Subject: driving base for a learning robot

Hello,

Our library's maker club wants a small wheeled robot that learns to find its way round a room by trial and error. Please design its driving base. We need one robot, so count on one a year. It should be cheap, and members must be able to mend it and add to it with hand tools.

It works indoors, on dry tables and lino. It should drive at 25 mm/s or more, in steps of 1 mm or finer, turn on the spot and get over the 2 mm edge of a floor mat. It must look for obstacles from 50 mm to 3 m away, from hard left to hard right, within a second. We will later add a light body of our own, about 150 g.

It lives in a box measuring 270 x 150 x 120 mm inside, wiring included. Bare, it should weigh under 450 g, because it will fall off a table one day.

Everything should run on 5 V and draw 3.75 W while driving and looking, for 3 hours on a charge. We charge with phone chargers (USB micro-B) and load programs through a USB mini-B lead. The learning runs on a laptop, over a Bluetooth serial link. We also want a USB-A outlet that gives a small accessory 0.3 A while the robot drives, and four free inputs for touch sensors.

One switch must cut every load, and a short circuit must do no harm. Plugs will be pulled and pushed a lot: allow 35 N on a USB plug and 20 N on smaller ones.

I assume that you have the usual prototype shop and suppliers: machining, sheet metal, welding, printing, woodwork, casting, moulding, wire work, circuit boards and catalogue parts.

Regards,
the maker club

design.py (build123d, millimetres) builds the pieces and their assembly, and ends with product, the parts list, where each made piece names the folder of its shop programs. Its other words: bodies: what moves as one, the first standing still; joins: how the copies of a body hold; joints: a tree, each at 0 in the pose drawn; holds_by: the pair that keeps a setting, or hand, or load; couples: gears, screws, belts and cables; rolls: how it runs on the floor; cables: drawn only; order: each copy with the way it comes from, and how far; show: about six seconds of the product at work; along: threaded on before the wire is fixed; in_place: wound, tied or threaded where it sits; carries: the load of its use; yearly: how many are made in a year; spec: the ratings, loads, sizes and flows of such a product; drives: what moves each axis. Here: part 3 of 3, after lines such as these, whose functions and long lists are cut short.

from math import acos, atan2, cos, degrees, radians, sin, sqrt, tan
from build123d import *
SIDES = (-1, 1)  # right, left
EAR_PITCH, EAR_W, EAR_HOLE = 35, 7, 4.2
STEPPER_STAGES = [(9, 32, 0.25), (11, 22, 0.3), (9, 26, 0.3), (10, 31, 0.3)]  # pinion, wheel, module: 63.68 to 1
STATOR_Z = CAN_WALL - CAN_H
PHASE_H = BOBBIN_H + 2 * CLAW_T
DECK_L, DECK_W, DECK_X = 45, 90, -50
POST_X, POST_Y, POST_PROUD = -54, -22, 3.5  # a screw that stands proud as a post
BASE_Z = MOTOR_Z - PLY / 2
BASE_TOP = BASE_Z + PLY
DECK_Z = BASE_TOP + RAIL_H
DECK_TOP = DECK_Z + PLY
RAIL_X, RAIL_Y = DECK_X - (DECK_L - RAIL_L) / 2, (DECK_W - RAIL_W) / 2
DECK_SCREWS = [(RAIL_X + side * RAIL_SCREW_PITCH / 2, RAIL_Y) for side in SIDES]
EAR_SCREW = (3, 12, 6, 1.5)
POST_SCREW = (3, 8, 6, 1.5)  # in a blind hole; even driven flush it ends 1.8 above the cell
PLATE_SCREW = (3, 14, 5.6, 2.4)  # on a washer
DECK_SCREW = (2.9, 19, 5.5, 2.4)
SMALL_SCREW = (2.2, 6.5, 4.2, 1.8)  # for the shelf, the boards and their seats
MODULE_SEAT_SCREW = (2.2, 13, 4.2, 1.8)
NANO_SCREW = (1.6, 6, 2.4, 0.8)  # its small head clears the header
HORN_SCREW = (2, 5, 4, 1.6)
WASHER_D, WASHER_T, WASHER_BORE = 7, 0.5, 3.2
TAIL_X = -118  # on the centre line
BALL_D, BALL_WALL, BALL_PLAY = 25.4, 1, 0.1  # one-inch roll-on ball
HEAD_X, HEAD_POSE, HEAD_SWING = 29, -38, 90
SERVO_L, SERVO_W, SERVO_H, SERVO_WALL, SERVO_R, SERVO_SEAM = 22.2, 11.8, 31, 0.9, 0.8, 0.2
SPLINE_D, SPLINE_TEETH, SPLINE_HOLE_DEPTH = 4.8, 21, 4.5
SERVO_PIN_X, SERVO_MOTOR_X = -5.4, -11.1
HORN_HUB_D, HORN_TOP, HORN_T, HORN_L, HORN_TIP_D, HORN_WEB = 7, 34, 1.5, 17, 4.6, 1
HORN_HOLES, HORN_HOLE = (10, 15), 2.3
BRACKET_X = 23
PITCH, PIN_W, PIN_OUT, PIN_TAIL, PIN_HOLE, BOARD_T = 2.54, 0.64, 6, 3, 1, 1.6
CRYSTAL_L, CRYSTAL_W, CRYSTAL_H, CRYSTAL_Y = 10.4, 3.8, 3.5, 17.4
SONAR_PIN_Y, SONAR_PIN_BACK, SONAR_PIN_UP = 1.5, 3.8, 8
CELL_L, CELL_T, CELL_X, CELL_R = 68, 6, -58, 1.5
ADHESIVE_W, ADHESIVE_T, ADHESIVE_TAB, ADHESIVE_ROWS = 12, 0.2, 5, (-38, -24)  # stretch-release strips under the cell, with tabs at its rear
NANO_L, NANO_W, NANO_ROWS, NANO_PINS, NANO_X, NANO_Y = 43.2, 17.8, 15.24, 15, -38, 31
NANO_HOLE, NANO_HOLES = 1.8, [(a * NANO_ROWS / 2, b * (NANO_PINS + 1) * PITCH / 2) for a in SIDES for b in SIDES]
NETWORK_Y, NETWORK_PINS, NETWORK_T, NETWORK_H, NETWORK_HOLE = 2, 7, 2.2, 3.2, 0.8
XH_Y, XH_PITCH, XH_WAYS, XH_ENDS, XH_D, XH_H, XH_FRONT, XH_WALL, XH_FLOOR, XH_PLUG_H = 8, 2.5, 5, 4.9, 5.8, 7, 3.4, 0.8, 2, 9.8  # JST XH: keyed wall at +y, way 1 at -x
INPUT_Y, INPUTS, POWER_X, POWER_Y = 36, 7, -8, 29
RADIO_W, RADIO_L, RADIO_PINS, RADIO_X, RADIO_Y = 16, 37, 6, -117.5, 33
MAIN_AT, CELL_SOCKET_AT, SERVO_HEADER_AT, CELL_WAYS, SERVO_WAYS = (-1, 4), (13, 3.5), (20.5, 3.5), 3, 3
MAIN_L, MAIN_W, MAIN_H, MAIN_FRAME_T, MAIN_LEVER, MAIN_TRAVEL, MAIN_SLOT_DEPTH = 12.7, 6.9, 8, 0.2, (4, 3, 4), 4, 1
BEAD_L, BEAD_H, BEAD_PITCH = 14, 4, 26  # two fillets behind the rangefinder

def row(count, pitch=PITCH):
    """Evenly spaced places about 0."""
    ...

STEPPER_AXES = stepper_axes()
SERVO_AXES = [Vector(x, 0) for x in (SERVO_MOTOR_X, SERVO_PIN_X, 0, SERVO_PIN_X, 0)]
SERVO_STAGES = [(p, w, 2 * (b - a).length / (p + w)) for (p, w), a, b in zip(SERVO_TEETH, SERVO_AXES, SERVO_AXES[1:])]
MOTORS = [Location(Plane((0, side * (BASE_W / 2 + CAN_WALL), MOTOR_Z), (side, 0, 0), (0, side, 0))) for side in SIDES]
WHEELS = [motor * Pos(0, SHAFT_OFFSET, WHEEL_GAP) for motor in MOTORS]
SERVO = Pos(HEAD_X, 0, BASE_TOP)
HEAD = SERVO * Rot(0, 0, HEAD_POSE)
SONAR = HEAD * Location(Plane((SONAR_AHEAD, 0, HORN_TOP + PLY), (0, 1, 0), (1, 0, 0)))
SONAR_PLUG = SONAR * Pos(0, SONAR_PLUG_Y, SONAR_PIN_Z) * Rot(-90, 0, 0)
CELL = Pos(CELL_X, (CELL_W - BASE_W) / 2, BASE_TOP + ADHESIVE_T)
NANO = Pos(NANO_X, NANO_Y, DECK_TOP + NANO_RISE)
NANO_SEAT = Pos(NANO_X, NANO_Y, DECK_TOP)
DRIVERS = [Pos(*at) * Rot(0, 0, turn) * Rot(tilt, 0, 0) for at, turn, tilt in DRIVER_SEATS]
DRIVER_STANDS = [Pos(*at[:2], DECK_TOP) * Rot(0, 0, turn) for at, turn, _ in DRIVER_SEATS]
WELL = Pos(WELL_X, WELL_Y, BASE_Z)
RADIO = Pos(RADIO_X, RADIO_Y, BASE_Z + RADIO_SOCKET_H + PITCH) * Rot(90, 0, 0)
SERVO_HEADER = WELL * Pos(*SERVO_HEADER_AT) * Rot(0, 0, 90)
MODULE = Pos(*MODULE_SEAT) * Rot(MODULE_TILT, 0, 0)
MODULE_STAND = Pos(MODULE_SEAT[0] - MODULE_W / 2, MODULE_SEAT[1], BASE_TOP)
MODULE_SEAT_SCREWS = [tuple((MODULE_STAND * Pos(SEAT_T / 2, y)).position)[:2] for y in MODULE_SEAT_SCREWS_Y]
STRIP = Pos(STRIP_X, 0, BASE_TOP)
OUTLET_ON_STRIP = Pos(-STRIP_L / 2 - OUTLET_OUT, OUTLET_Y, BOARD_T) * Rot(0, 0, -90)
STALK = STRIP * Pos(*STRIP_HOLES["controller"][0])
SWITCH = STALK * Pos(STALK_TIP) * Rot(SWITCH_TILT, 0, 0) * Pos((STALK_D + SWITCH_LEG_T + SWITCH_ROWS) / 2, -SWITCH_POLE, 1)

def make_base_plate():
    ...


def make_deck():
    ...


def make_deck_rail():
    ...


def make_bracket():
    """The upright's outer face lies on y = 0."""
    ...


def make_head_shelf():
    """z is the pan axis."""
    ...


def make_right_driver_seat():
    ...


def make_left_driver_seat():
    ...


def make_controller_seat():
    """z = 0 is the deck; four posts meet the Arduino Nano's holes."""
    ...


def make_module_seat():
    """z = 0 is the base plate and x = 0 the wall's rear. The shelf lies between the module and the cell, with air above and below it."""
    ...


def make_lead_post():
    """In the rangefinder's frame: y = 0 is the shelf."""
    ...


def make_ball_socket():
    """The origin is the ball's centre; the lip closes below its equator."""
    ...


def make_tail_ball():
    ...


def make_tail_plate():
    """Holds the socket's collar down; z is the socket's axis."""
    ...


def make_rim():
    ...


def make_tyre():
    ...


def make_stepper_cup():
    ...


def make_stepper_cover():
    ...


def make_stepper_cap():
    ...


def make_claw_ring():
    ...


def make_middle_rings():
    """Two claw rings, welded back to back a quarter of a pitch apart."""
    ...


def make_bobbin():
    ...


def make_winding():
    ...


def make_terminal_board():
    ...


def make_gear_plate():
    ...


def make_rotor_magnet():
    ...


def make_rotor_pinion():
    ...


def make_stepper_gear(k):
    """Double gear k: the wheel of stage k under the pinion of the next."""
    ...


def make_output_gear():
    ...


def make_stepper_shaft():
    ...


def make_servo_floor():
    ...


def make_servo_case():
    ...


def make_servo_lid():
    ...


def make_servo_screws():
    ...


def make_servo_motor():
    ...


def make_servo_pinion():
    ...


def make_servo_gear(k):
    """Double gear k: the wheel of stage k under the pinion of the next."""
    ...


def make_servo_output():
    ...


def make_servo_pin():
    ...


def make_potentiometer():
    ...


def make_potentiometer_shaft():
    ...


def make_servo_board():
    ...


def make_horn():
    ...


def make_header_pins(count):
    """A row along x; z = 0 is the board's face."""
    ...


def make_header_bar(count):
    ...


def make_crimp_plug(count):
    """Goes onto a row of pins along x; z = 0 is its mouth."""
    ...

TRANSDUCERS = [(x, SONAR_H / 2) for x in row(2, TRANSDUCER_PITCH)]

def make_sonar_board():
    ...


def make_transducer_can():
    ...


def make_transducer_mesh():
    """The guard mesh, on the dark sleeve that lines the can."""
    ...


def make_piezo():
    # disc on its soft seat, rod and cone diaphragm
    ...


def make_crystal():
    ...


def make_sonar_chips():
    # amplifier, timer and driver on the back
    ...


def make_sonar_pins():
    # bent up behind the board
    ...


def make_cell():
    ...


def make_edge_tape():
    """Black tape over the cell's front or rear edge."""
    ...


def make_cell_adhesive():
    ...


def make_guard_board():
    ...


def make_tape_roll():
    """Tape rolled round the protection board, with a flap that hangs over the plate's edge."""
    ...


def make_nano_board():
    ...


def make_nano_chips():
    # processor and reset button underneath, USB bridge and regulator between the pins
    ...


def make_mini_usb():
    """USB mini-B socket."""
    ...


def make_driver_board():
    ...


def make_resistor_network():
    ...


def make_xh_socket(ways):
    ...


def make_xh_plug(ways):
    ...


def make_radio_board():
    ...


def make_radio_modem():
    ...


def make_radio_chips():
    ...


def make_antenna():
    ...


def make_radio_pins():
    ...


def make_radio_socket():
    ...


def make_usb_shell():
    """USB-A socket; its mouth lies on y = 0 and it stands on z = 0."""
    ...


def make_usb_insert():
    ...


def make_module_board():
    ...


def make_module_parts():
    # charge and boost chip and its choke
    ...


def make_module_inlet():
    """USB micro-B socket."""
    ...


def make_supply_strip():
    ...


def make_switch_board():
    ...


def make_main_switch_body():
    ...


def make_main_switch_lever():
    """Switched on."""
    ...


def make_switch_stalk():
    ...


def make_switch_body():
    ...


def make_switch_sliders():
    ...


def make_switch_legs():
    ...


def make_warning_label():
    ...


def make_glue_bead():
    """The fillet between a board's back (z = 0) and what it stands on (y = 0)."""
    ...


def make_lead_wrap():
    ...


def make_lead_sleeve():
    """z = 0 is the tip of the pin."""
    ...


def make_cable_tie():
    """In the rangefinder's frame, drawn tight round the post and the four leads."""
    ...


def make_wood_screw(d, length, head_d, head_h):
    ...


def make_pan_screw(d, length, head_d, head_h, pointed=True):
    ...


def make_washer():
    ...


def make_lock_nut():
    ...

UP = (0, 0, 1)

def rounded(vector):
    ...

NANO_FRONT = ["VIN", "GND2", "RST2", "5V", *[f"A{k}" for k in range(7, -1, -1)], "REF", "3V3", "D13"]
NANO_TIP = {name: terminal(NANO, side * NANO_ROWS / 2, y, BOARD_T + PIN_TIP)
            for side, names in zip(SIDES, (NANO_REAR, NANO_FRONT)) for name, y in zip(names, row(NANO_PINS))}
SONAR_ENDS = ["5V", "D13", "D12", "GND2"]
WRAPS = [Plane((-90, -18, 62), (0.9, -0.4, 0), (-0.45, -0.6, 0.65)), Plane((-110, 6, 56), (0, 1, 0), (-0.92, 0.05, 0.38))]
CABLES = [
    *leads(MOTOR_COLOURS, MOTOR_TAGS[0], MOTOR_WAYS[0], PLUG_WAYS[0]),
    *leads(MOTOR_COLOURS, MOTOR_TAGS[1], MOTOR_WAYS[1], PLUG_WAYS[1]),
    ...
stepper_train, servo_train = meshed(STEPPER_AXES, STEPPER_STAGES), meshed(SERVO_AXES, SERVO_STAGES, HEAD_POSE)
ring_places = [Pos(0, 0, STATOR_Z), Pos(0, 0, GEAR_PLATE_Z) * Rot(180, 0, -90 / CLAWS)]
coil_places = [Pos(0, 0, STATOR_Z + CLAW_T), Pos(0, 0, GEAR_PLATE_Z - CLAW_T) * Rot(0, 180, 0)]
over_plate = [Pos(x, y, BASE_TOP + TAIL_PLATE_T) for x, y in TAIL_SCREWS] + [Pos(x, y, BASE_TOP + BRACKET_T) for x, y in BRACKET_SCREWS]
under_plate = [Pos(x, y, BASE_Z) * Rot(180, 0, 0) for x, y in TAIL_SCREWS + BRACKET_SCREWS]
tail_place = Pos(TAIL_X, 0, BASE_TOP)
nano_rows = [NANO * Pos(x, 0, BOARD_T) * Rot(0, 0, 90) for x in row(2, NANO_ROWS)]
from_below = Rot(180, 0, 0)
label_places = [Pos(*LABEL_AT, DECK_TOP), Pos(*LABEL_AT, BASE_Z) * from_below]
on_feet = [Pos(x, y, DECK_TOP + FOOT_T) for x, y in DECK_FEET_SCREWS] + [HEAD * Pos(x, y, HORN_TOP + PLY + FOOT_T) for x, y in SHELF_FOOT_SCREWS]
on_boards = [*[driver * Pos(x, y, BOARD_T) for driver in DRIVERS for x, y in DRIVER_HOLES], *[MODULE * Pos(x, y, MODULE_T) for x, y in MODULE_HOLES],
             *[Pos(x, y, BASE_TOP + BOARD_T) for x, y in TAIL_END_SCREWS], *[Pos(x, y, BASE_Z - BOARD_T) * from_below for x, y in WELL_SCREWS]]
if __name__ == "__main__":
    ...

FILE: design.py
    on_drivers = lambda x, y, turn=0: [driver * Pos(x, y, BOARD_T) * Rot(0, 0, turn) for driver in DRIVERS]
    ear_seat = (EAR_SCREW[2] - EAR_HOLE) / 2

    cup, cover, cap, terminal_board = make_stepper_cup(), make_stepper_cover(), make_stepper_cap(), make_terminal_board()
    claw_ring, middle_rings, bobbin, winding = make_claw_ring(), make_middle_rings(), make_bobbin(), make_winding()
    gear_plate, magnet, rotor_pinion = make_gear_plate(), make_rotor_magnet(), make_rotor_pinion()
    first_gear, second_gear, third_gear = (make_stepper_gear(k) for k in (1, 2, 3))
    output_gear, shaft, rim, tyre = make_output_gear(), make_stepper_shaft(), make_rim(), make_tyre()
    bracket, tail_plate, wrap, bead = make_bracket(), make_tail_plate(), make_lead_wrap(), make_glue_bead()
    edge_tape, adhesive, sleeve = make_edge_tape(), make_cell_adhesive(), make_lead_sleeve()
    driver_board, network, motor_socket, motor_plug = make_driver_board(), make_resistor_network(), make_xh_socket(XH_WAYS), make_xh_plug(XH_WAYS)
    input_bar, power_bar, nano_bar = (make_header_bar(count) for count in (INPUTS, 2, NANO_PINS))
    input_pins, power_pins, nano_pins = (make_header_pins(count) for count in (INPUTS, 2, NANO_PINS))
    can, mesh, piezo = make_transducer_can(), make_transducer_mesh(), make_piezo()
    radio_board, radio_bar, radio_pins = make_radio_board(), make_header_bar(RADIO_PINS), make_radio_pins()
    warning_label = make_warning_label()
    ear_screw, post_screw = make_wood_screw(*EAR_SCREW), make_wood_screw(*POST_SCREW)
    deck_screw, small_screw, seat_screw, nano_screw = (make_pan_screw(*size) for size in (DECK_SCREW, SMALL_SCREW, MODULE_SEAT_SCREW, NANO_SCREW))
    plate_screw, washer, nut = make_pan_screw(*PLATE_SCREW, pointed=False), make_washer(), make_lock_nut()

    assembly = Compound(children=[
        Pos(0, 0, BASE_Z) * make_base_plate(),  # Base plate-1
        Pos(DECK_X, 0, DECK_Z) * make_deck(),  # Deck-1
        Pos(RAIL_X, RAIL_Y, BASE_TOP) * make_deck_rail(),  # Deck rail-1
        *[Pos(x, y, DECK_TOP) * deck_screw for x, y in DECK_SCREWS],  # Deck screw
        Pos(POST_X, POST_Y, DECK_TOP + POST_PROUD) * post_screw,  # Post screw-1
        *[place * warning_label for place in label_places],  # Warning label

        *[motor * cup for motor in MOTORS],  # Stepper cup
        *[motor * cover for motor in MOTORS],  # Stepper cover
        *[motor * cap for motor in MOTORS],  # Stepper cap
        *[motor * place * claw_ring for motor in MOTORS for place in ring_places],  # Stepper claw ring
        *[motor * Pos(0, 0, STATOR_Z + PHASE_H) * middle_rings for motor in MOTORS],  # Stepper middle rings
        *[motor * place * bobbin for motor in MOTORS for place in coil_places],  # Stepper bobbin
        *[motor * place * winding for motor in MOTORS for place in coil_places],  # Stepper winding
        *[motor * terminal_board for motor in MOTORS],  # Stepper terminal board
        *[motor * gear_plate for motor in MOTORS],  # Stepper gear plate
        *[motor * magnet for motor in MOTORS],  # Stepper rotor
        *[motor * stepper_train[0] * rotor_pinion for motor in MOTORS],  # Stepper pinion
        *[motor * stepper_train[1] * first_gear for motor in MOTORS],  # Stepper first gear
        *[motor * stepper_train[2] * second_gear for motor in MOTORS],  # Stepper second gear
        *[motor * stepper_train[3] * third_gear for motor in MOTORS],  # Stepper third gear
        *[motor * stepper_train[4] * output_gear for motor in MOTORS],  # Stepper output gear
        *[motor * stepper_train[4] * shaft for motor in MOTORS],  # Stepper shaft
        *[motor * Pos(x, 0, ear_seat) * ear_screw for motor in MOTORS for x in row(2, EAR_PITCH)],  # Ear screw
        *[wheel * rim for wheel in WHEELS],  # Rim
        *[wheel * tyre for wheel in WHEELS],  # Tyre

        Pos(TAIL_X, 0, BALL_D / 2) * make_ball_socket(),  # Ball socket-1
        Pos(TAIL_X, 0, BALL_D / 2) * make_tail_ball(),  # Tail ball-1
        tail_place * tail_plate,  # Tail plate-1
        *[place * washer for place in over_plate + under_plate],  # Washer
        *[place * Pos(0, 0, WASHER_T) * plate_screw for place in over_plate],  # Plate screw
        *[place * Pos(0, 0, WASHER_T) * nut for place in under_plate],  # Lock nut

        *[Pos(BRACKET_X, side * SERVO_W / 2, BASE_TOP) * Rot(0, 0, 90 - 90 * side) * bracket for side in SIDES],  # Bracket
        SERVO * make_servo_floor(),  # Servo floor-1
        SERVO * make_servo_case(),  # Servo case-1
        SERVO * make_servo_lid(),  # Servo lid-1
        SERVO * make_servo_screws(),  # Servo case screws-1
        SERVO * make_servo_board(),  # Servo board-1
        SERVO * make_potentiometer(),  # Servo potentiometer-1
        SERVO * Pos(SERVO_MOTOR_X, 0) * make_servo_motor(),  # Servo motor-1
        SERVO * Pos(SERVO_PIN_X, 0) * make_servo_pin(),  # Servo gear pin-1
        SERVO * servo_train[0] * make_servo_pinion(),  # Servo pinion-1
        SERVO * servo_train[1] * make_servo_gear(1),  # Servo first gear-1
        SERVO * servo_train[2] * make_servo_gear(2),  # Servo second gear-1
        SERVO * servo_train[3] * make_servo_gear(3),  # Servo third gear-1
        SERVO * servo_train[4] * make_servo_output(),  # Servo output gear-1
        HEAD * make_potentiometer_shaft(),  # Servo potentiometer shaft-1

        HEAD * make_horn(),  # Horn-1
        HEAD * Pos(0, 0, SERVO_H + HORN_WEB) * make_pan_screw(*HORN_SCREW, pointed=False),  # Horn screw-1
        HEAD * Pos(0, 0, HORN_TOP) * make_head_shelf(),  # Head shelf-1
        *[HEAD * Pos(x, 0, HORN_TOP - HORN_T) * from_below * small_screw for x in HORN_HOLES],  # Shelf screw
        SONAR * make_sonar_board(),  # Rangefinder board-1
        *[SONAR * Pos(*at) * can for at in TRANSDUCERS],  # Rangefinder can
        *[SONAR * Pos(*at) * mesh for at in TRANSDUCERS],  # Rangefinder mesh
        *[SONAR * Pos(*at) * piezo for at in TRANSDUCERS],  # Rangefinder piezo
        SONAR * Pos(0, CRYSTAL_Y) * make_crystal(),  # Rangefinder crystal-1
        SONAR * make_sonar_chips(),  # Rangefinder chips-1
        SONAR * Pos(0, SONAR_PIN_Y, -BOARD_T - PITCH) * make_header_bar(4),  # Rangefinder bar-1
        SONAR * make_sonar_pins(),  # Rangefinder pins-1
        *[SONAR * Pos(x, 0, -BOARD_T) * bead for x in row(2, BEAD_PITCH)],  # Rangefinder glue
        SONAR_PLUG * make_crimp_plug(4),  # Rangefinder plug-1
        SONAR * make_lead_post(),  # Lead post-1
        SONAR * make_cable_tie(),  # Cable tie-1

        CELL * make_cell(),  # Cell-1
        *[Pos(CELL_X, y, BASE_TOP) * adhesive for y in ADHESIVE_ROWS],  # Cell adhesive
        *[CELL * Rot(0, 0, turn) * edge_tape for turn in (0, 180)],  # Cell edge tape
        CELL * make_tape_roll(),  # Cell end tape-1
        CELL * make_guard_board(),  # Cell protection board-1
        MODULE * make_module_board(),  # Power module board-1
        MODULE * make_module_parts(),  # Power module parts-1
        MODULE * make_module_inlet(),  # Power module inlet-1
        MODULE_STAND * make_module_seat(),  # Module seat-1
        *[Pos(x, y, BASE_Z) * from_below * seat_screw for x, y in MODULE_SEAT_SCREWS],  # Module seat screw
        STRIP * OUTLET_ON_STRIP * make_usb_shell(),  # USB shell-1
        STRIP * OUTLET_ON_STRIP * make_usb_insert(),  # USB insert-1
        STRIP * make_supply_strip(),  # Supply strip-1
        STALK * make_switch_stalk(),  # Switch stalk-1
        SWITCH * make_switch_body(),  # Switch body-1
        SWITCH * make_switch_sliders(),  # Switch sliders-1
        SWITCH * make_switch_legs(),  # Switch legs-1
        WELL * Pos(0, 0, -BOARD_T) * make_switch_board(),  # Switch board-1
        WELL * Pos(*MAIN_AT) * make_main_switch_body(),  # Main switch body-1
        WELL * Pos(*MAIN_AT) * make_main_switch_lever(),  # Main switch lever-1
        WELL * Pos(*CELL_SOCKET_AT) * make_xh_socket(CELL_WAYS),  # Cell socket-1
        WELL * Pos(*CELL_SOCKET_AT) * make_xh_plug(CELL_WAYS),  # Cell plug-1
        SERVO_HEADER * make_header_bar(SERVO_WAYS),  # Servo header bar-1
        SERVO_HEADER * make_header_pins(SERVO_WAYS),  # Servo header pins-1
        SERVO_HEADER * Pos(0, 0, PITCH) * make_crimp_plug(SERVO_WAYS),  # Servo plug-1
        Pos(RADIO_X, RADIO_Y, BASE_Z) * make_radio_socket(),  # Radio socket-1

        NANO * make_nano_board(),  # Controller board-1
        NANO * make_nano_chips(),  # Controller chips-1
        NANO * make_mini_usb(),  # Controller socket-1
        *[place * nano_bar for place in nano_rows],  # Controller bar
        *[place * nano_pins for place in nano_rows],  # Controller pins
        NANO_SEAT * make_controller_seat(),  # Controller seat-1
        *[NANO * Pos(x, y, BOARD_T) * nano_screw for x, y in NANO_HOLES],  # Controller screw
        *[Pos(NANO_TIP[pin][1]) * sleeve for pin in SONAR_ENDS],  # Lead sleeve
        DRIVER_STANDS[0] * make_right_driver_seat(),  # Right driver seat-1
        DRIVER_STANDS[1] * make_left_driver_seat(),  # Left driver seat-1
        *[driver * driver_board for driver in DRIVERS],  # Driver board
        *[place * network for place in on_drivers(0, NETWORK_Y)],  # Resistor network
        *[place * motor_socket for place in on_drivers(0, XH_Y)],  # Motor socket
        *[place * motor_plug for place in on_drivers(0, XH_Y)],  # Motor plug
        *[place * input_bar for place in on_drivers(0, INPUT_Y)],  # Input header bar
        *[place * input_pins for place in on_drivers(0, INPUT_Y)],  # Input header pins
        *[place * power_bar for place in on_drivers(POWER_X, POWER_Y, 90)],  # Power header bar
        *[place * power_pins for place in on_drivers(POWER_X, POWER_Y, 90)],  # Power header pins
        RADIO * radio_board,  # Radio board-1
        RADIO * make_radio_modem(),  # Radio modem-1
        RADIO * make_radio_chips(),  # Radio chips-1
        RADIO * make_antenna(),  # Radio antenna-1
        RADIO * Rot(90, 0, 0) * radio_bar,  # Radio bar-1
        RADIO * radio_pins,  # Radio pins-1
        *[place * small_screw for place in on_feet],  # Foot screw
        *[place * small_screw for place in on_boards],  # Board screw
        *[Location(place) * wrap for place in WRAPS],  # Lead wrap
    ])


def bought(name, parts):
    """The pieces of one bought unit, each with its material, finish and grams."""
    return {piece: {"bought": name, "material": material, "finish": finish, "grams": grams} for piece, (material, finish, grams) in parts.items()}


def copies(piece, *numbers):
    return [f"{piece}-{n}" for n in numbers]


def unit(parts, n=1):
    """The copies of the n-th unit."""
    return [f"{piece}-{number}" for piece in parts for number in ((2 * n - 1, 2 * n) if piece in PAIRED else (n,))]


PAIRED = {"Stepper claw ring", "Stepper bobbin", "Stepper winding", "Rangefinder can", "Rangefinder mesh", "Rangefinder piezo", "Controller bar", "Controller pins"}
STEPPER_PARTS = bought("geared stepper motor 28BYJ-48, 5 V 0.2 A, gearbox 63.68:1, can 28 mm, shaft 5 mm", {
    "Stepper cup": ("steel", "zinc steel", 9.5), "Stepper cover": ("steel", "zinc steel", 4), "Stepper cap": ("PA6", "#1558b0 plastic", 0.6),
    "Stepper claw ring": ("soft steel", "steel", 2.3), "Stepper middle rings": ("soft steel", "steel", 4.6),
    "Stepper bobbin": ("PA6", "#e0b070 plastic", 0.5), "Stepper winding": ("copper", "copper", 2.8),
    "Stepper terminal board": ("FR4", "green plastic", 0.3), "Stepper gear plate": ("steel", "steel", 2.2), "Stepper rotor": ("ferrite", "dark grey plastic", 1.8),
    "Stepper pinion": ("acetal", "white plastic", 0.4), "Stepper first gear": ("acetal", "white plastic", 0.1), "Stepper second gear": ("acetal", "white plastic", 0.1),
    "Stepper third gear": ("acetal", "white plastic", 0.1), "Stepper output gear": ("acetal", "white plastic", 0.15), "Stepper shaft": ("brass", "brass", 1.6)})
SERVO_BLUE = "#1b1f78 plastic"
SERVO_PARTS = bought("hobby servo SG90, 5 V 0.7 A, plastic gearbox 235:1, 0.18 N m", {
    "Servo floor": ("PC", SERVO_BLUE, 0.5), "Servo case": ("PC", SERVO_BLUE, 1.2), "Servo lid": ("PC", SERVO_BLUE, 1.1), "Servo case screws": ("steel", "steel", 0.5),
    "Servo board": ("FR4", "green plastic", 0.3), "Servo potentiometer": ("plastic", "black plastic", 0.6), "Servo motor": ("steel", "steel", 3.6),
    "Servo gear pin": ("steel", "steel", 0.07), "Servo pinion": ("acetal", "white plastic", 0.1), "Servo first gear": ("acetal", "white plastic", 0.1),
    "Servo second gear": ("acetal", "white plastic", 0.1), "Servo third gear": ("acetal", "white plastic", 0.2), "Servo output gear": ("acetal", "white plastic", 0.3),
    "Servo potentiometer shaft": ("steel", "steel", 0.07)})
SERVO_PARTS["Servo output gear"]["threads"] = [{"male": False, "d": HORN_SCREW[0], "pitch": 0.4, "from": [0, 0, SERVO_H], "to": [0, 0, SERVO_H - SPLINE_HOLE_DEPTH]}]
BOARD_BLUE = "#14284b plastic"
SONAR_PARTS = bought("ultrasonic rangefinder HC-SR04, 5 V 15 mA", {
    "Rangefinder board": ("FR4", BOARD_BLUE, 2.7), "Rangefinder can": ("aluminium", "aluminium", 1.4), "Rangefinder mesh": ("plastic", "black plastic", 0.4),
    "Rangefinder piezo": ("ceramic", "dark grey plastic", 0.3), "Rangefinder crystal": ("steel", "steel", 0.5), "Rangefinder chips": ("epoxy", "black plastic", 0.4),
    "Rangefinder bar": ("PBT", "black plastic", 0.1), "Rangefinder pins": ("brass", "steel", 0.2)})
CELL_PARTS = bought("lithium pouch cell from a tablet, 3.75 V 4.5 Ah, with protection board and thermistor", {
    "Cell": ("cell in aluminium foil", "aluminium", 80), "Cell protection board": ("FR4", "green plastic", 0.8)})
MODULE_PARTS = bought("power bank module with its USB-A socket taken off, charger with USB micro-B inlet and thermistor input, boost converter 3.7 V to 5 V 1.5 A", {
    "Power module board": ("FR4", "#2a2a22 plastic", 0.9), "Power module parts": ("epoxy", "black plastic", 0.5), "Power module inlet": ("steel", "steel", 0.2)})
MAIN_PARTS = bought("slide switch SS-12D10, one pole, 30 V 3 A", {
    "Main switch body": ("steel", "zinc steel", 1.5), "Main switch lever": ("acetal", "black plastic", 0.3)})
USB_PARTS = bought("USB-A socket, 5 V 1.5 A", {"USB shell": ("steel", "steel", 1.2), "USB insert": ("PBT", "#2e1c18 plastic", 0.6)})
SWITCH_PARTS = bought("DIP switch, 5 ways, 24 V 100 mA", {
    "Switch body": ("PBT", "#c8202a plastic", 0.8), "Switch sliders": ("PBT", "white plastic", 0.05), "Switch legs": ("brass", "steel", 0.06)})

NANO_PARTS = bought("controller module Arduino Nano, 5 V 20 mA", {
    "Controller board": ("FR4", BOARD_BLUE, 2.4), "Controller chips": ("epoxy", "black plastic", 0.7), "Controller socket": ("steel", "steel", 0.7),
    "Controller bar": ("PBT", "black plastic", 0.3), "Controller pins": ("brass", "steel", 0.6)})
RADIO_PARTS = bought("Bluetooth serial module HC-05, 5 V 40 mA", {
    "Radio board": ("FR4", "#23402f plastic", 1.8), "Radio modem": ("FR4", "#4d6a3a plastic", 0.6), "Radio chips": ("epoxy", "black plastic", 0.3),
    "Radio antenna": ("copper", "gold", 0.02), "Radio bar": ("PBT", "black plastic", 0.1), "Radio pins": ("brass", "steel", 0.2)})
INPUT_PARTS = bought("tinned pin strip, 7 ways at 2.54 mm", {"Input header bar": ("PBT", "black plastic", 0.14), "Input header pins": ("brass", "steel", 0.28)})
POWER_PARTS = bought("tinned pin strip, 2 ways at 2.54 mm", {"Power header bar": ("PBT", "black plastic", 0.04), "Power header pins": ("brass", "steel", 0.08)})
SERVO_HEADER_PARTS = bought("tinned pin strip, 3 ways at 2.54 mm", {"Servo header bar": ("PBT", "black plastic", 0.06), "Servo header pins": ("brass", "steel", 0.12)})
WHEEL_NAMES = ["right", "left"]
STEPPER_GEARS = ["Stepper pinion", "Stepper first gear", "Stepper second gear", "Stepper third gear", "Stepper output gear"]
SERVO_GEARS = ["Servo pinion", "Servo first gear", "Servo second gear", "Servo third gear", "Servo output gear"]
ONTO_MODULE = {"from": list(Plane(MODULE).z_dir), "travel": 15}
TRAIN = ["rotor", "first gear", "second gear", "third gear"]


def train_joints(name, place, axes):
    return [{"name": f"{name} {part}", "type": "hinge", "on": "chassis", "moves": f"{name} {part}", "at": list((place * Pos(axis)).position), "axis": list(Plane(place).z_dir)}
            for part, axis in zip(TRAIN, axes)]


def train_couples(name, output, gears, stages, n=1):
    joints = [f"{name} {part}" for part in TRAIN] + [output]
    return [{"follows": joints[k], "drive": joints[k + 1], "ratio": -stages[k][1] / stages[k][0], "between": [f"{gears[k]}-{n}", f"{gears[k + 1]}-{n}"]} for k in (3, 2, 1, 0)]


def driver_steps(n):
    normal = list(Plane(DRIVERS[n - 1]).z_dir)
    parts = [[f"Resistor network-{n}"], [f"Motor socket-{n}"], unit(INPUT_PARTS, n), unit(POWER_PARTS, n)]
    return [{"group": f"driver {n}", "steps": [{"put": [f"Driver board-{n}"]}, *[{"put": part, "from": normal, "travel": 15} for part in parts]]},
            {"put": [f"@driver {n}"], "from": normal, "travel": 25}, {"put": copies("Board screw", 2 * n - 1, 2 * n), "from": normal, "travel": 15}]


def down(*names, travel=30):
    return {"put": list(names), "from": list(UP), "travel": travel}


def up(*names, travel=12):
    return {"put": list(names), "from": [0, 0, -1], "travel": travel}


product = {
    "name": "Movement unit",
    "yearly": 1,
    "pieces": {
        "Base plate": {"folder": "base_plate", "material": "plywood", "finish": "maple"},
        "Deck": {"folder": "deck", "material": "plywood", "finish": "maple"},
        "Deck rail": {"folder": "deck_rail", "material": "plywood", "finish": "maple"},
        "Head shelf": {"folder": "head_shelf", "material": "plywood", "finish": "maple"},
        "Right driver seat": {"folder": "right_driver_seat", "material": "PETG", "finish": "#e8e4d8 plastic"},
        "Left driver seat": {"folder": "left_driver_seat", "material": "PETG", "finish": "#e8e4d8 plastic"},
        "Controller seat": {"folder": "controller_seat", "material": "PETG", "finish": "black plastic"},
        "Lead post": {"folder": "lead_post", "material": "PETG", "finish": "black plastic"},
        "Module seat": {"folder": "module_seat", "material": "ABS", "finish": "black plastic"},
        "Rim": {"folder": "rim", "material": "resin", "finish": "#d8d5ce plastic"},
        "Ball socket": {"folder": "ball_socket", "material": "PP", "finish": "#134a6e plastic"},
        "Tail plate": {"folder": "tail_plate", "material": "ABS", "finish": "white plastic"},
        "Driver board": {"folder": "driver_board", "material": "FR4", "finish": BOARD_BLUE},
        "Supply strip": {"folder": "supply_strip", "material": "FR4", "finish": "#b08a60 plastic"},
        "Switch board": {"folder": "switch_board", "material": "FR4", "finish": "green plastic"},
        "Switch stalk": {"folder": "switch_stalk", "material": "copper", "finish": "#3f74b8 paint"},
        **STEPPER_PARTS, **SERVO_PARTS, **SONAR_PARTS, **CELL_PARTS, **MODULE_PARTS, **USB_PARTS, **SWITCH_PARTS, **NANO_PARTS, **RADIO_PARTS, **INPUT_PARTS, **POWER_PARTS,
        **MAIN_PARTS, **SERVO_HEADER_PARTS,
        **bought("rubber tyre for a model truck, 38 x 11, for a 19 mm rim", {"Tyre": ("rubber NR", "black rubber", 8.5)}),
        **bought("corner brace 20 x 20 x 17 x 1.5, ribbed, zinc-plated", {"Bracket": ("steel DC01", "zinc steel", 6.8)}),
        **bought("single-arm servo horn, 21 teeth", {"Horn": ("PA6", "white plastic", 0.3)}),
        **bought("hollow roll-on ball 25.4", {"Tail ball": ("PP", "white plastic", 1.7)}),
        **bought("resistor network 6 x 1k, SIP-7", {"Resistor network": ("epoxy", "black plastic", 0.3)}),
        **bought("JST XH socket, 5 ways, 3 A", {"Motor socket": ("PA6", "white plastic", 0.5)}),
        **bought("JST XH plug, 5 ways, 3 A", {"Motor plug": ("PA6", "white plastic", 0.5)}),
        **bought("JST XH socket, 3 ways, 3 A", {"Cell socket": ("PA6", "white plastic", 0.3)}),
        **bought("JST XH plug, 3 ways, 3 A", {"Cell plug": ("PA6", "white plastic", 0.3)}),
        **bought("socket strip, 6 ways at 2.54 mm, 8.5 high", {"Radio socket": ("PBT", "black plastic", 0.26)}),
        **bought("servo plug, 3 crimped ways at 2.54 mm, 3 A", {"Servo plug": ("PBT", "black plastic", 0.3)}),
        **bought("jumper plug, 4 crimped ways at 2.54 mm, 3 A", {"Rangefinder plug": ("PBT", "black plastic", 0.4)}),
        **bought("heat-shrink sleeve 2.4, 8 long", {"Lead sleeve": ("polyolefin", "black plastic", 0.01)}),
        **bought("stretch-release adhesive strip, 12 wide", {"Cell adhesive": ("adhesive tape", "white plastic", 0.15)}),
        **bought("nylon cable tie, 2.5 wide, cut off at its head", {"Cable tie": ("PA6", "black plastic", 0.2)}),
        **bought("wrap of PVC insulating tape", {"Lead wrap": ("PVC tape", "black plastic", 0.2)}),
        **bought("strip of PVC insulating tape", {"Cell edge tape": ("PVC tape", "black plastic", 0.4)}),
        **bought("roll of PVC insulating tape", {"Cell end tape": ("PVC tape", "black plastic", 1.5)}),
        **bought("hot-melt glue", {"Rangefinder glue": ("EVA", "#e8e4d8 plastic", 0.17)}),
        **bought("self-adhesive label 40 x 16, printed 'Take the cell out before drilling or screwing'", {"Warning label": ("PVC tape", "#f0c020 plastic", 0.1)}),
        "Ear screw": {"bought": "WOOD 3x12", "finish": "blackened steel"},
        "Post screw": {"bought": "WOOD 3x8"},
        "Deck screw": {"bought": "TAPPING 2.9x19"},
        "Plate screw": {"bought": "ISO7045 M3x14"},
        "Washer": {"bought": "ISO7089 M3"},
        "Lock nut": {"bought": "ISO10511 M3"},
        **{name: {"bought": "TAPPING 2.2x6.5"} for name in ("Shelf screw", "Foot screw", "Board screw")},
        "Module seat screw": {"bought": "TAPPING 2.2x13"},
        "Controller screw": {"bought": "micro tapping screw 1.6 x 6, pan head 2.4", "material": "steel", "finish": "blackened steel", "grams": 0.1,
                             "threads": [{"male": True, "d": NANO_SCREW[0], "pitch": -0.64, "from": [0, 0, 0], "to": [0, 0, -NANO_SCREW[1]]}]},
        "Horn screw": {"bought": "ISO7045 M2x5"},
    },
    "bodies": {
        "chassis": ["Base plate-1"],
        **{f"{name} wheel": [f"{piece}-{n}" for piece in ("Stepper output gear", "Stepper shaft", "Rim", "Tyre")] for n, name in enumerate(WHEEL_NAMES, 1)},
        **{f"{name} {part}": [f"{gear}-{n}"] + [f"Stepper rotor-{n}"] * (part == "rotor")
           for n, name in enumerate(WHEEL_NAMES, 1) for part, gear in zip(TRAIN, STEPPER_GEARS)},
        **{f"servo {part}": [f"{gear}-1"] for part, gear in zip(TRAIN, SERVO_GEARS)},
        "head": ["Servo output gear-1", "Servo potentiometer shaft-1", "Horn-1", "Horn screw-1", "Head shelf-1", *copies("Shelf screw", 1, 2),
                 *unit(SONAR_PARTS), *copies("Rangefinder glue", 1, 2), "Rangefinder plug-1", "Lead post-1", "Cable tie-1", *copies("Foot screw", 7, 8)],
        "tail ball": ["Tail ball-1"],
        "main switch": ["Main switch lever-1"],
    },
    "joins": [
        *[[f"Rim-{n}", f"Stepper shaft-{n}", "glue"] for n in (1, 2)],
        *[[f"Tyre-{n}", f"Rim-{n}", "press"] for n in (1, 2)],  # stretched on; it peels off to bare the stepper's screws
        *[["Servo case-1", bracket, "glue"] for bracket in copies("Bracket", 1, 2)],
        *[[bead, other, "glue"] for bead in copies("Rangefinder glue", 1, 2) for other in ("Rangefinder board-1", "Head shelf-1")],
        ["Deck rail-1", "Base plate-1", "glue"],
        ["Warning label-1", "Deck-1", "glue"], ["Warning label-2", "Base plate-1", "glue"],
        *[[strip, other, "glue"] for strip in copies("Cell adhesive", 1, 2) for other in ("Cell-1", "Base plate-1")],  # pulled by their tabs, they let the cell go
        *[[tape, "Cell-1", "glue"] for tape in (*copies("Cell edge tape", 1, 2), "Cell end tape-1")],
        ["Tail ball-1", "Ball socket-1", "snap"],  # it turns freely once it is past the lip
        *[[f"{part}-{n}", f"Driver board-{n}", "solder"] for part in ("Resistor network", "Motor socket", "Input header pins", "Power header pins") for n in (1, 2)],
        *[[f"{header} header bar-{n}", f"{header} header pins-{n}", "press"] for header in ("Input", "Power") for n in (1, 2)],
        ["Servo header bar-1", "Servo header pins-1", "press"],
        *[[part, "Switch board-1", "solder"] for part in ("Main switch body-1", "Cell socket-1", "Radio socket-1", "Servo header pins-1")],
        # plugs are held by their sprung contacts, and pulled by hand
        *[[f"Motor plug-{n}", f"Motor socket-{n}", "press"] for n in (1, 2)],
        ["Cell plug-1", "Cell socket-1", "press"], ["Servo plug-1", "Servo header pins-1", "press"],
        ["Radio pins-1", "Radio socket-1", "press"], ["Rangefinder plug-1", "Rangefinder pins-1", "press"],
        ["Cable tie-1", "Lead post-1", "tie"],
        *[[f"Lead sleeve-{n}", f"Controller pins-{1 + (pin in NANO_FRONT)}", "press"] for n, pin in enumerate(SONAR_ENDS, 1)],  # shrunk on
        ["USB shell-1", "Supply strip-1", "solder"],
        ["Supply strip-1", "Base plate-1", "glue"], ["Switch stalk-1", "Supply strip-1", "solder"], ["Switch legs-1", "Switch stalk-1", "solder"],
    ],
    "joints": [
        *[{"name": f"{name} wheel", "type": "hinge", "on": "chassis", "moves": f"{name} wheel", "at": list(wheel.position), "axis": list(Plane(wheel).z_dir)}
          for name, wheel in zip(WHEEL_NAMES, WHEELS)],
        {"name": "head pan", "type": "hinge", "on": "chassis", "moves": "head", "at": [HEAD_X, 0, BASE_TOP + SERVO_H], "axis": list(UP),
         "range": [-HEAD_SWING - HEAD_POSE, HEAD_SWING - HEAD_POSE]},
        {"name": "tail ball", "type": "ball", "on": "chassis", "moves": "tail ball", "at": [TAIL_X, 0, BALL_D / 2], "axis": [0, 1, 0],
         "range": {"tilt": [-180, 180], "lean": [-180, 180]}},  # it rolls without end every way
        {"name": "main switch", "type": "slide", "on": "chassis", "moves": "main switch", "at": list((WELL * Pos(*MAIN_AT, MAIN_H)).position), "axis": [-1, 0, 0],
         "range": [0, MAIN_TRAVEL], "holds_by": unit(MAIN_PARTS)},  # its own detent keeps it on or off
        *[joint for name, motor in zip(WHEEL_NAMES, MOTORS) for joint in train_joints(name, motor, STEPPER_AXES)],
        *train_joints("servo", SERVO, SERVO_AXES),
    ],
    "couples": [
        *[couple for n, name in enumerate(WHEEL_NAMES, 1) for couple in train_couples(name, f"{name} wheel", STEPPER_GEARS, STEPPER_STAGES, n)],
        *train_couples("servo", "head pan", SERVO_GEARS, SERVO_STAGES),
    ],
    "drives": [
        *[{"joint": f"{name} wheel", "by": [f"Stepper winding-{2 * n}", f"Stepper rotor-{n}"], "rated": 0.034, "peak": 0.034, "speed": 90, "brake": False}
          for n, name in enumerate(WHEEL_NAMES, 1)],
        {"joint": "head pan", "by": ["Servo motor-1", "Servo pinion-1"], "rated": 0.06, "peak": 0.18, "speed": 500, "brake": False},  # rated: a third of stall
    ],
    "rolls": {"along": [1, 0, 0], "wheels": [["right wheel", "Tyre-1"], ["left wheel", "Tyre-2"], ["tail ball.turn", "Tail ball-1"]]},
    "carries": [{"on": ["Base plate-1"], "newtons": 1.5}],
    "cables": CABLES,
    "order": [
        {"put": ["Base plate-1"]},
        *[step for n, side in enumerate(SIDES, 1) for step in (
            {"put": unit(STEPPER_PARTS, n), "from": [0, side, 0], "travel": 25},
            {"put": copies("Ear screw", 2 * n - 1, 2 * n), "from": [0, side, 0], "travel": 15},
            {"group": f"wheel {n}", "steps": [{"put": [f"Rim-{n}"]}, {"put": [f"Tyre-{n}"], "from": [0, -side, 0], "travel": 15}]},
            {"put": [f"@wheel {n}"], "from": [0, side, 0], "travel": 15})],
        down("Ball socket-1", travel=40), down("Tail plate-1"), down(*copies("Bracket", 1, 2)),
        down(*copies("Washer", *range(1, 7))), down(*copies("Plate screw", *range(1, 7))),
        up(*copies("Washer", *range(7, 13))), up(*copies("Lock nut", *range(1, 7))),
        up("Tail ball-1", travel=25), down(*unit(SERVO_PARTS)), down("Deck rail-1"),
        {"group": "switch board", "steps": [{"put": ["Switch board-1"]}, down(*unit(MAIN_PARTS)), down("Cell socket-1", "Radio socket-1"), down(*unit(SERVO_HEADER_PARTS))]},
        up("@switch board", travel=20), up(*copies("Board screw", 9, 10)),
        {"group": "supply strip", "steps": [{"put": ["Supply strip-1"]}, down(*unit(USB_PARTS, 1))]}, down("@supply strip"), down(*copies("Board screw", 7, 8)),
        down(*copies("Cell adhesive", 1, 2)),
        {"group": "cell", "steps": [{"put": unit(CELL_PARTS)}, down("Cell edge tape-1"), {"put": ["Cell edge tape-2"], "from": [-1, 0, 0], "travel": 15},
                                    {"put": ["Cell end tape-1"], "in_place": "wound"}]}, down("@cell"),
        {"group": "power module", "steps": [{"put": ["Module seat-1"]}, {"put": unit(MODULE_PARTS), **ONTO_MODULE},
                                            {"put": copies("Board screw", 5, 6), **ONTO_MODULE}]},
        down("@power module"), up(*copies("Module seat screw", 1, 2), travel=20), up("Warning label-2"),
        {"group": "deck", "steps": [{"put": ["Deck-1"]}, down("Warning label-1"), down("Post screw-1"), down("Right driver seat-1", "Left driver seat-1", "Controller seat-1"),
                                    down(*copies("Foot screw", *range(1, 7))), down(*unit(NANO_PARTS)), down(*copies("Controller screw", 1, 2, 3, 4)),
                                    *driver_steps(2), *driver_steps(1)]},
        down("@deck"), down(*copies("Deck screw", 1, 2)),
        *[{"put": [f"Motor plug-{n}"], "from": list(Plane(driver).z_dir), "travel": 12} for n, driver in enumerate(DRIVERS, 1)],
        down("Switch stalk-1"), down(*unit(SWITCH_PARTS)),
        {"group": "head", "steps": [{"put": ["Head shelf-1"]}, up("Horn-1"), up(*copies("Shelf screw", 1, 2)), down("Lead post-1"), down(*copies("Foot screw", 7, 8))]},
        down("@head"), down("Horn screw-1"), down(*copies("Rangefinder glue", 1, 2)), {"put": unit(SONAR_PARTS), "from": list(Plane(SONAR).z_dir), "travel": 20},
        down("Rangefinder plug-1"), {"put": ["Cable tie-1"], "in_place": "tied"}, down(*copies("Lead sleeve", 1, 2, 3, 4)),
        {"put": copies("Lead wrap", 1, 2), "in_place": "wound"},
        down("Servo plug-1"), down(*unit(RADIO_PARTS)), down("Cell plug-1"),  # the cell is plugged in last, so nothing is soldered live
    ],
    "show": [
        {"move": {"roll": 45, "head pan": -HEAD_POSE}, "seconds": 1.5, "steady": True},
        {"move": {"head pan": HEAD_SWING - HEAD_POSE}, "seconds": 0.8},
        {"move": {"head pan": -HEAD_SWING - HEAD_POSE}, "seconds": 1.2},
        {"move": {"roll": 120, "head pan": 0}, "seconds": 2.5, "steady": True},
    ],
    "spec": {"grams": 350, "volts": 5, "watts": 3.75, "run_hours": 3,
             "loads": [  # a USB plug goes in with 35 N at most, a motor's plug goes in and comes out with 20 N
                 {"on": "USB shell-1", "newtons": 35, "way": [1, 0, 0]}, {"on": "Controller socket-1", "newtons": 35, "way": [0, -1, 0]},
                 {"on": "Power module inlet-1", "newtons": 35, "way": rounded(-Plane(MODULE).y_dir)},
                 *[{"on": f"Motor socket-{n}", "newtons": 20, "way": rounded(Plane(driver).z_dir * way)} for n, driver in enumerate(DRIVERS, 1) for way in SIDES]]},
}
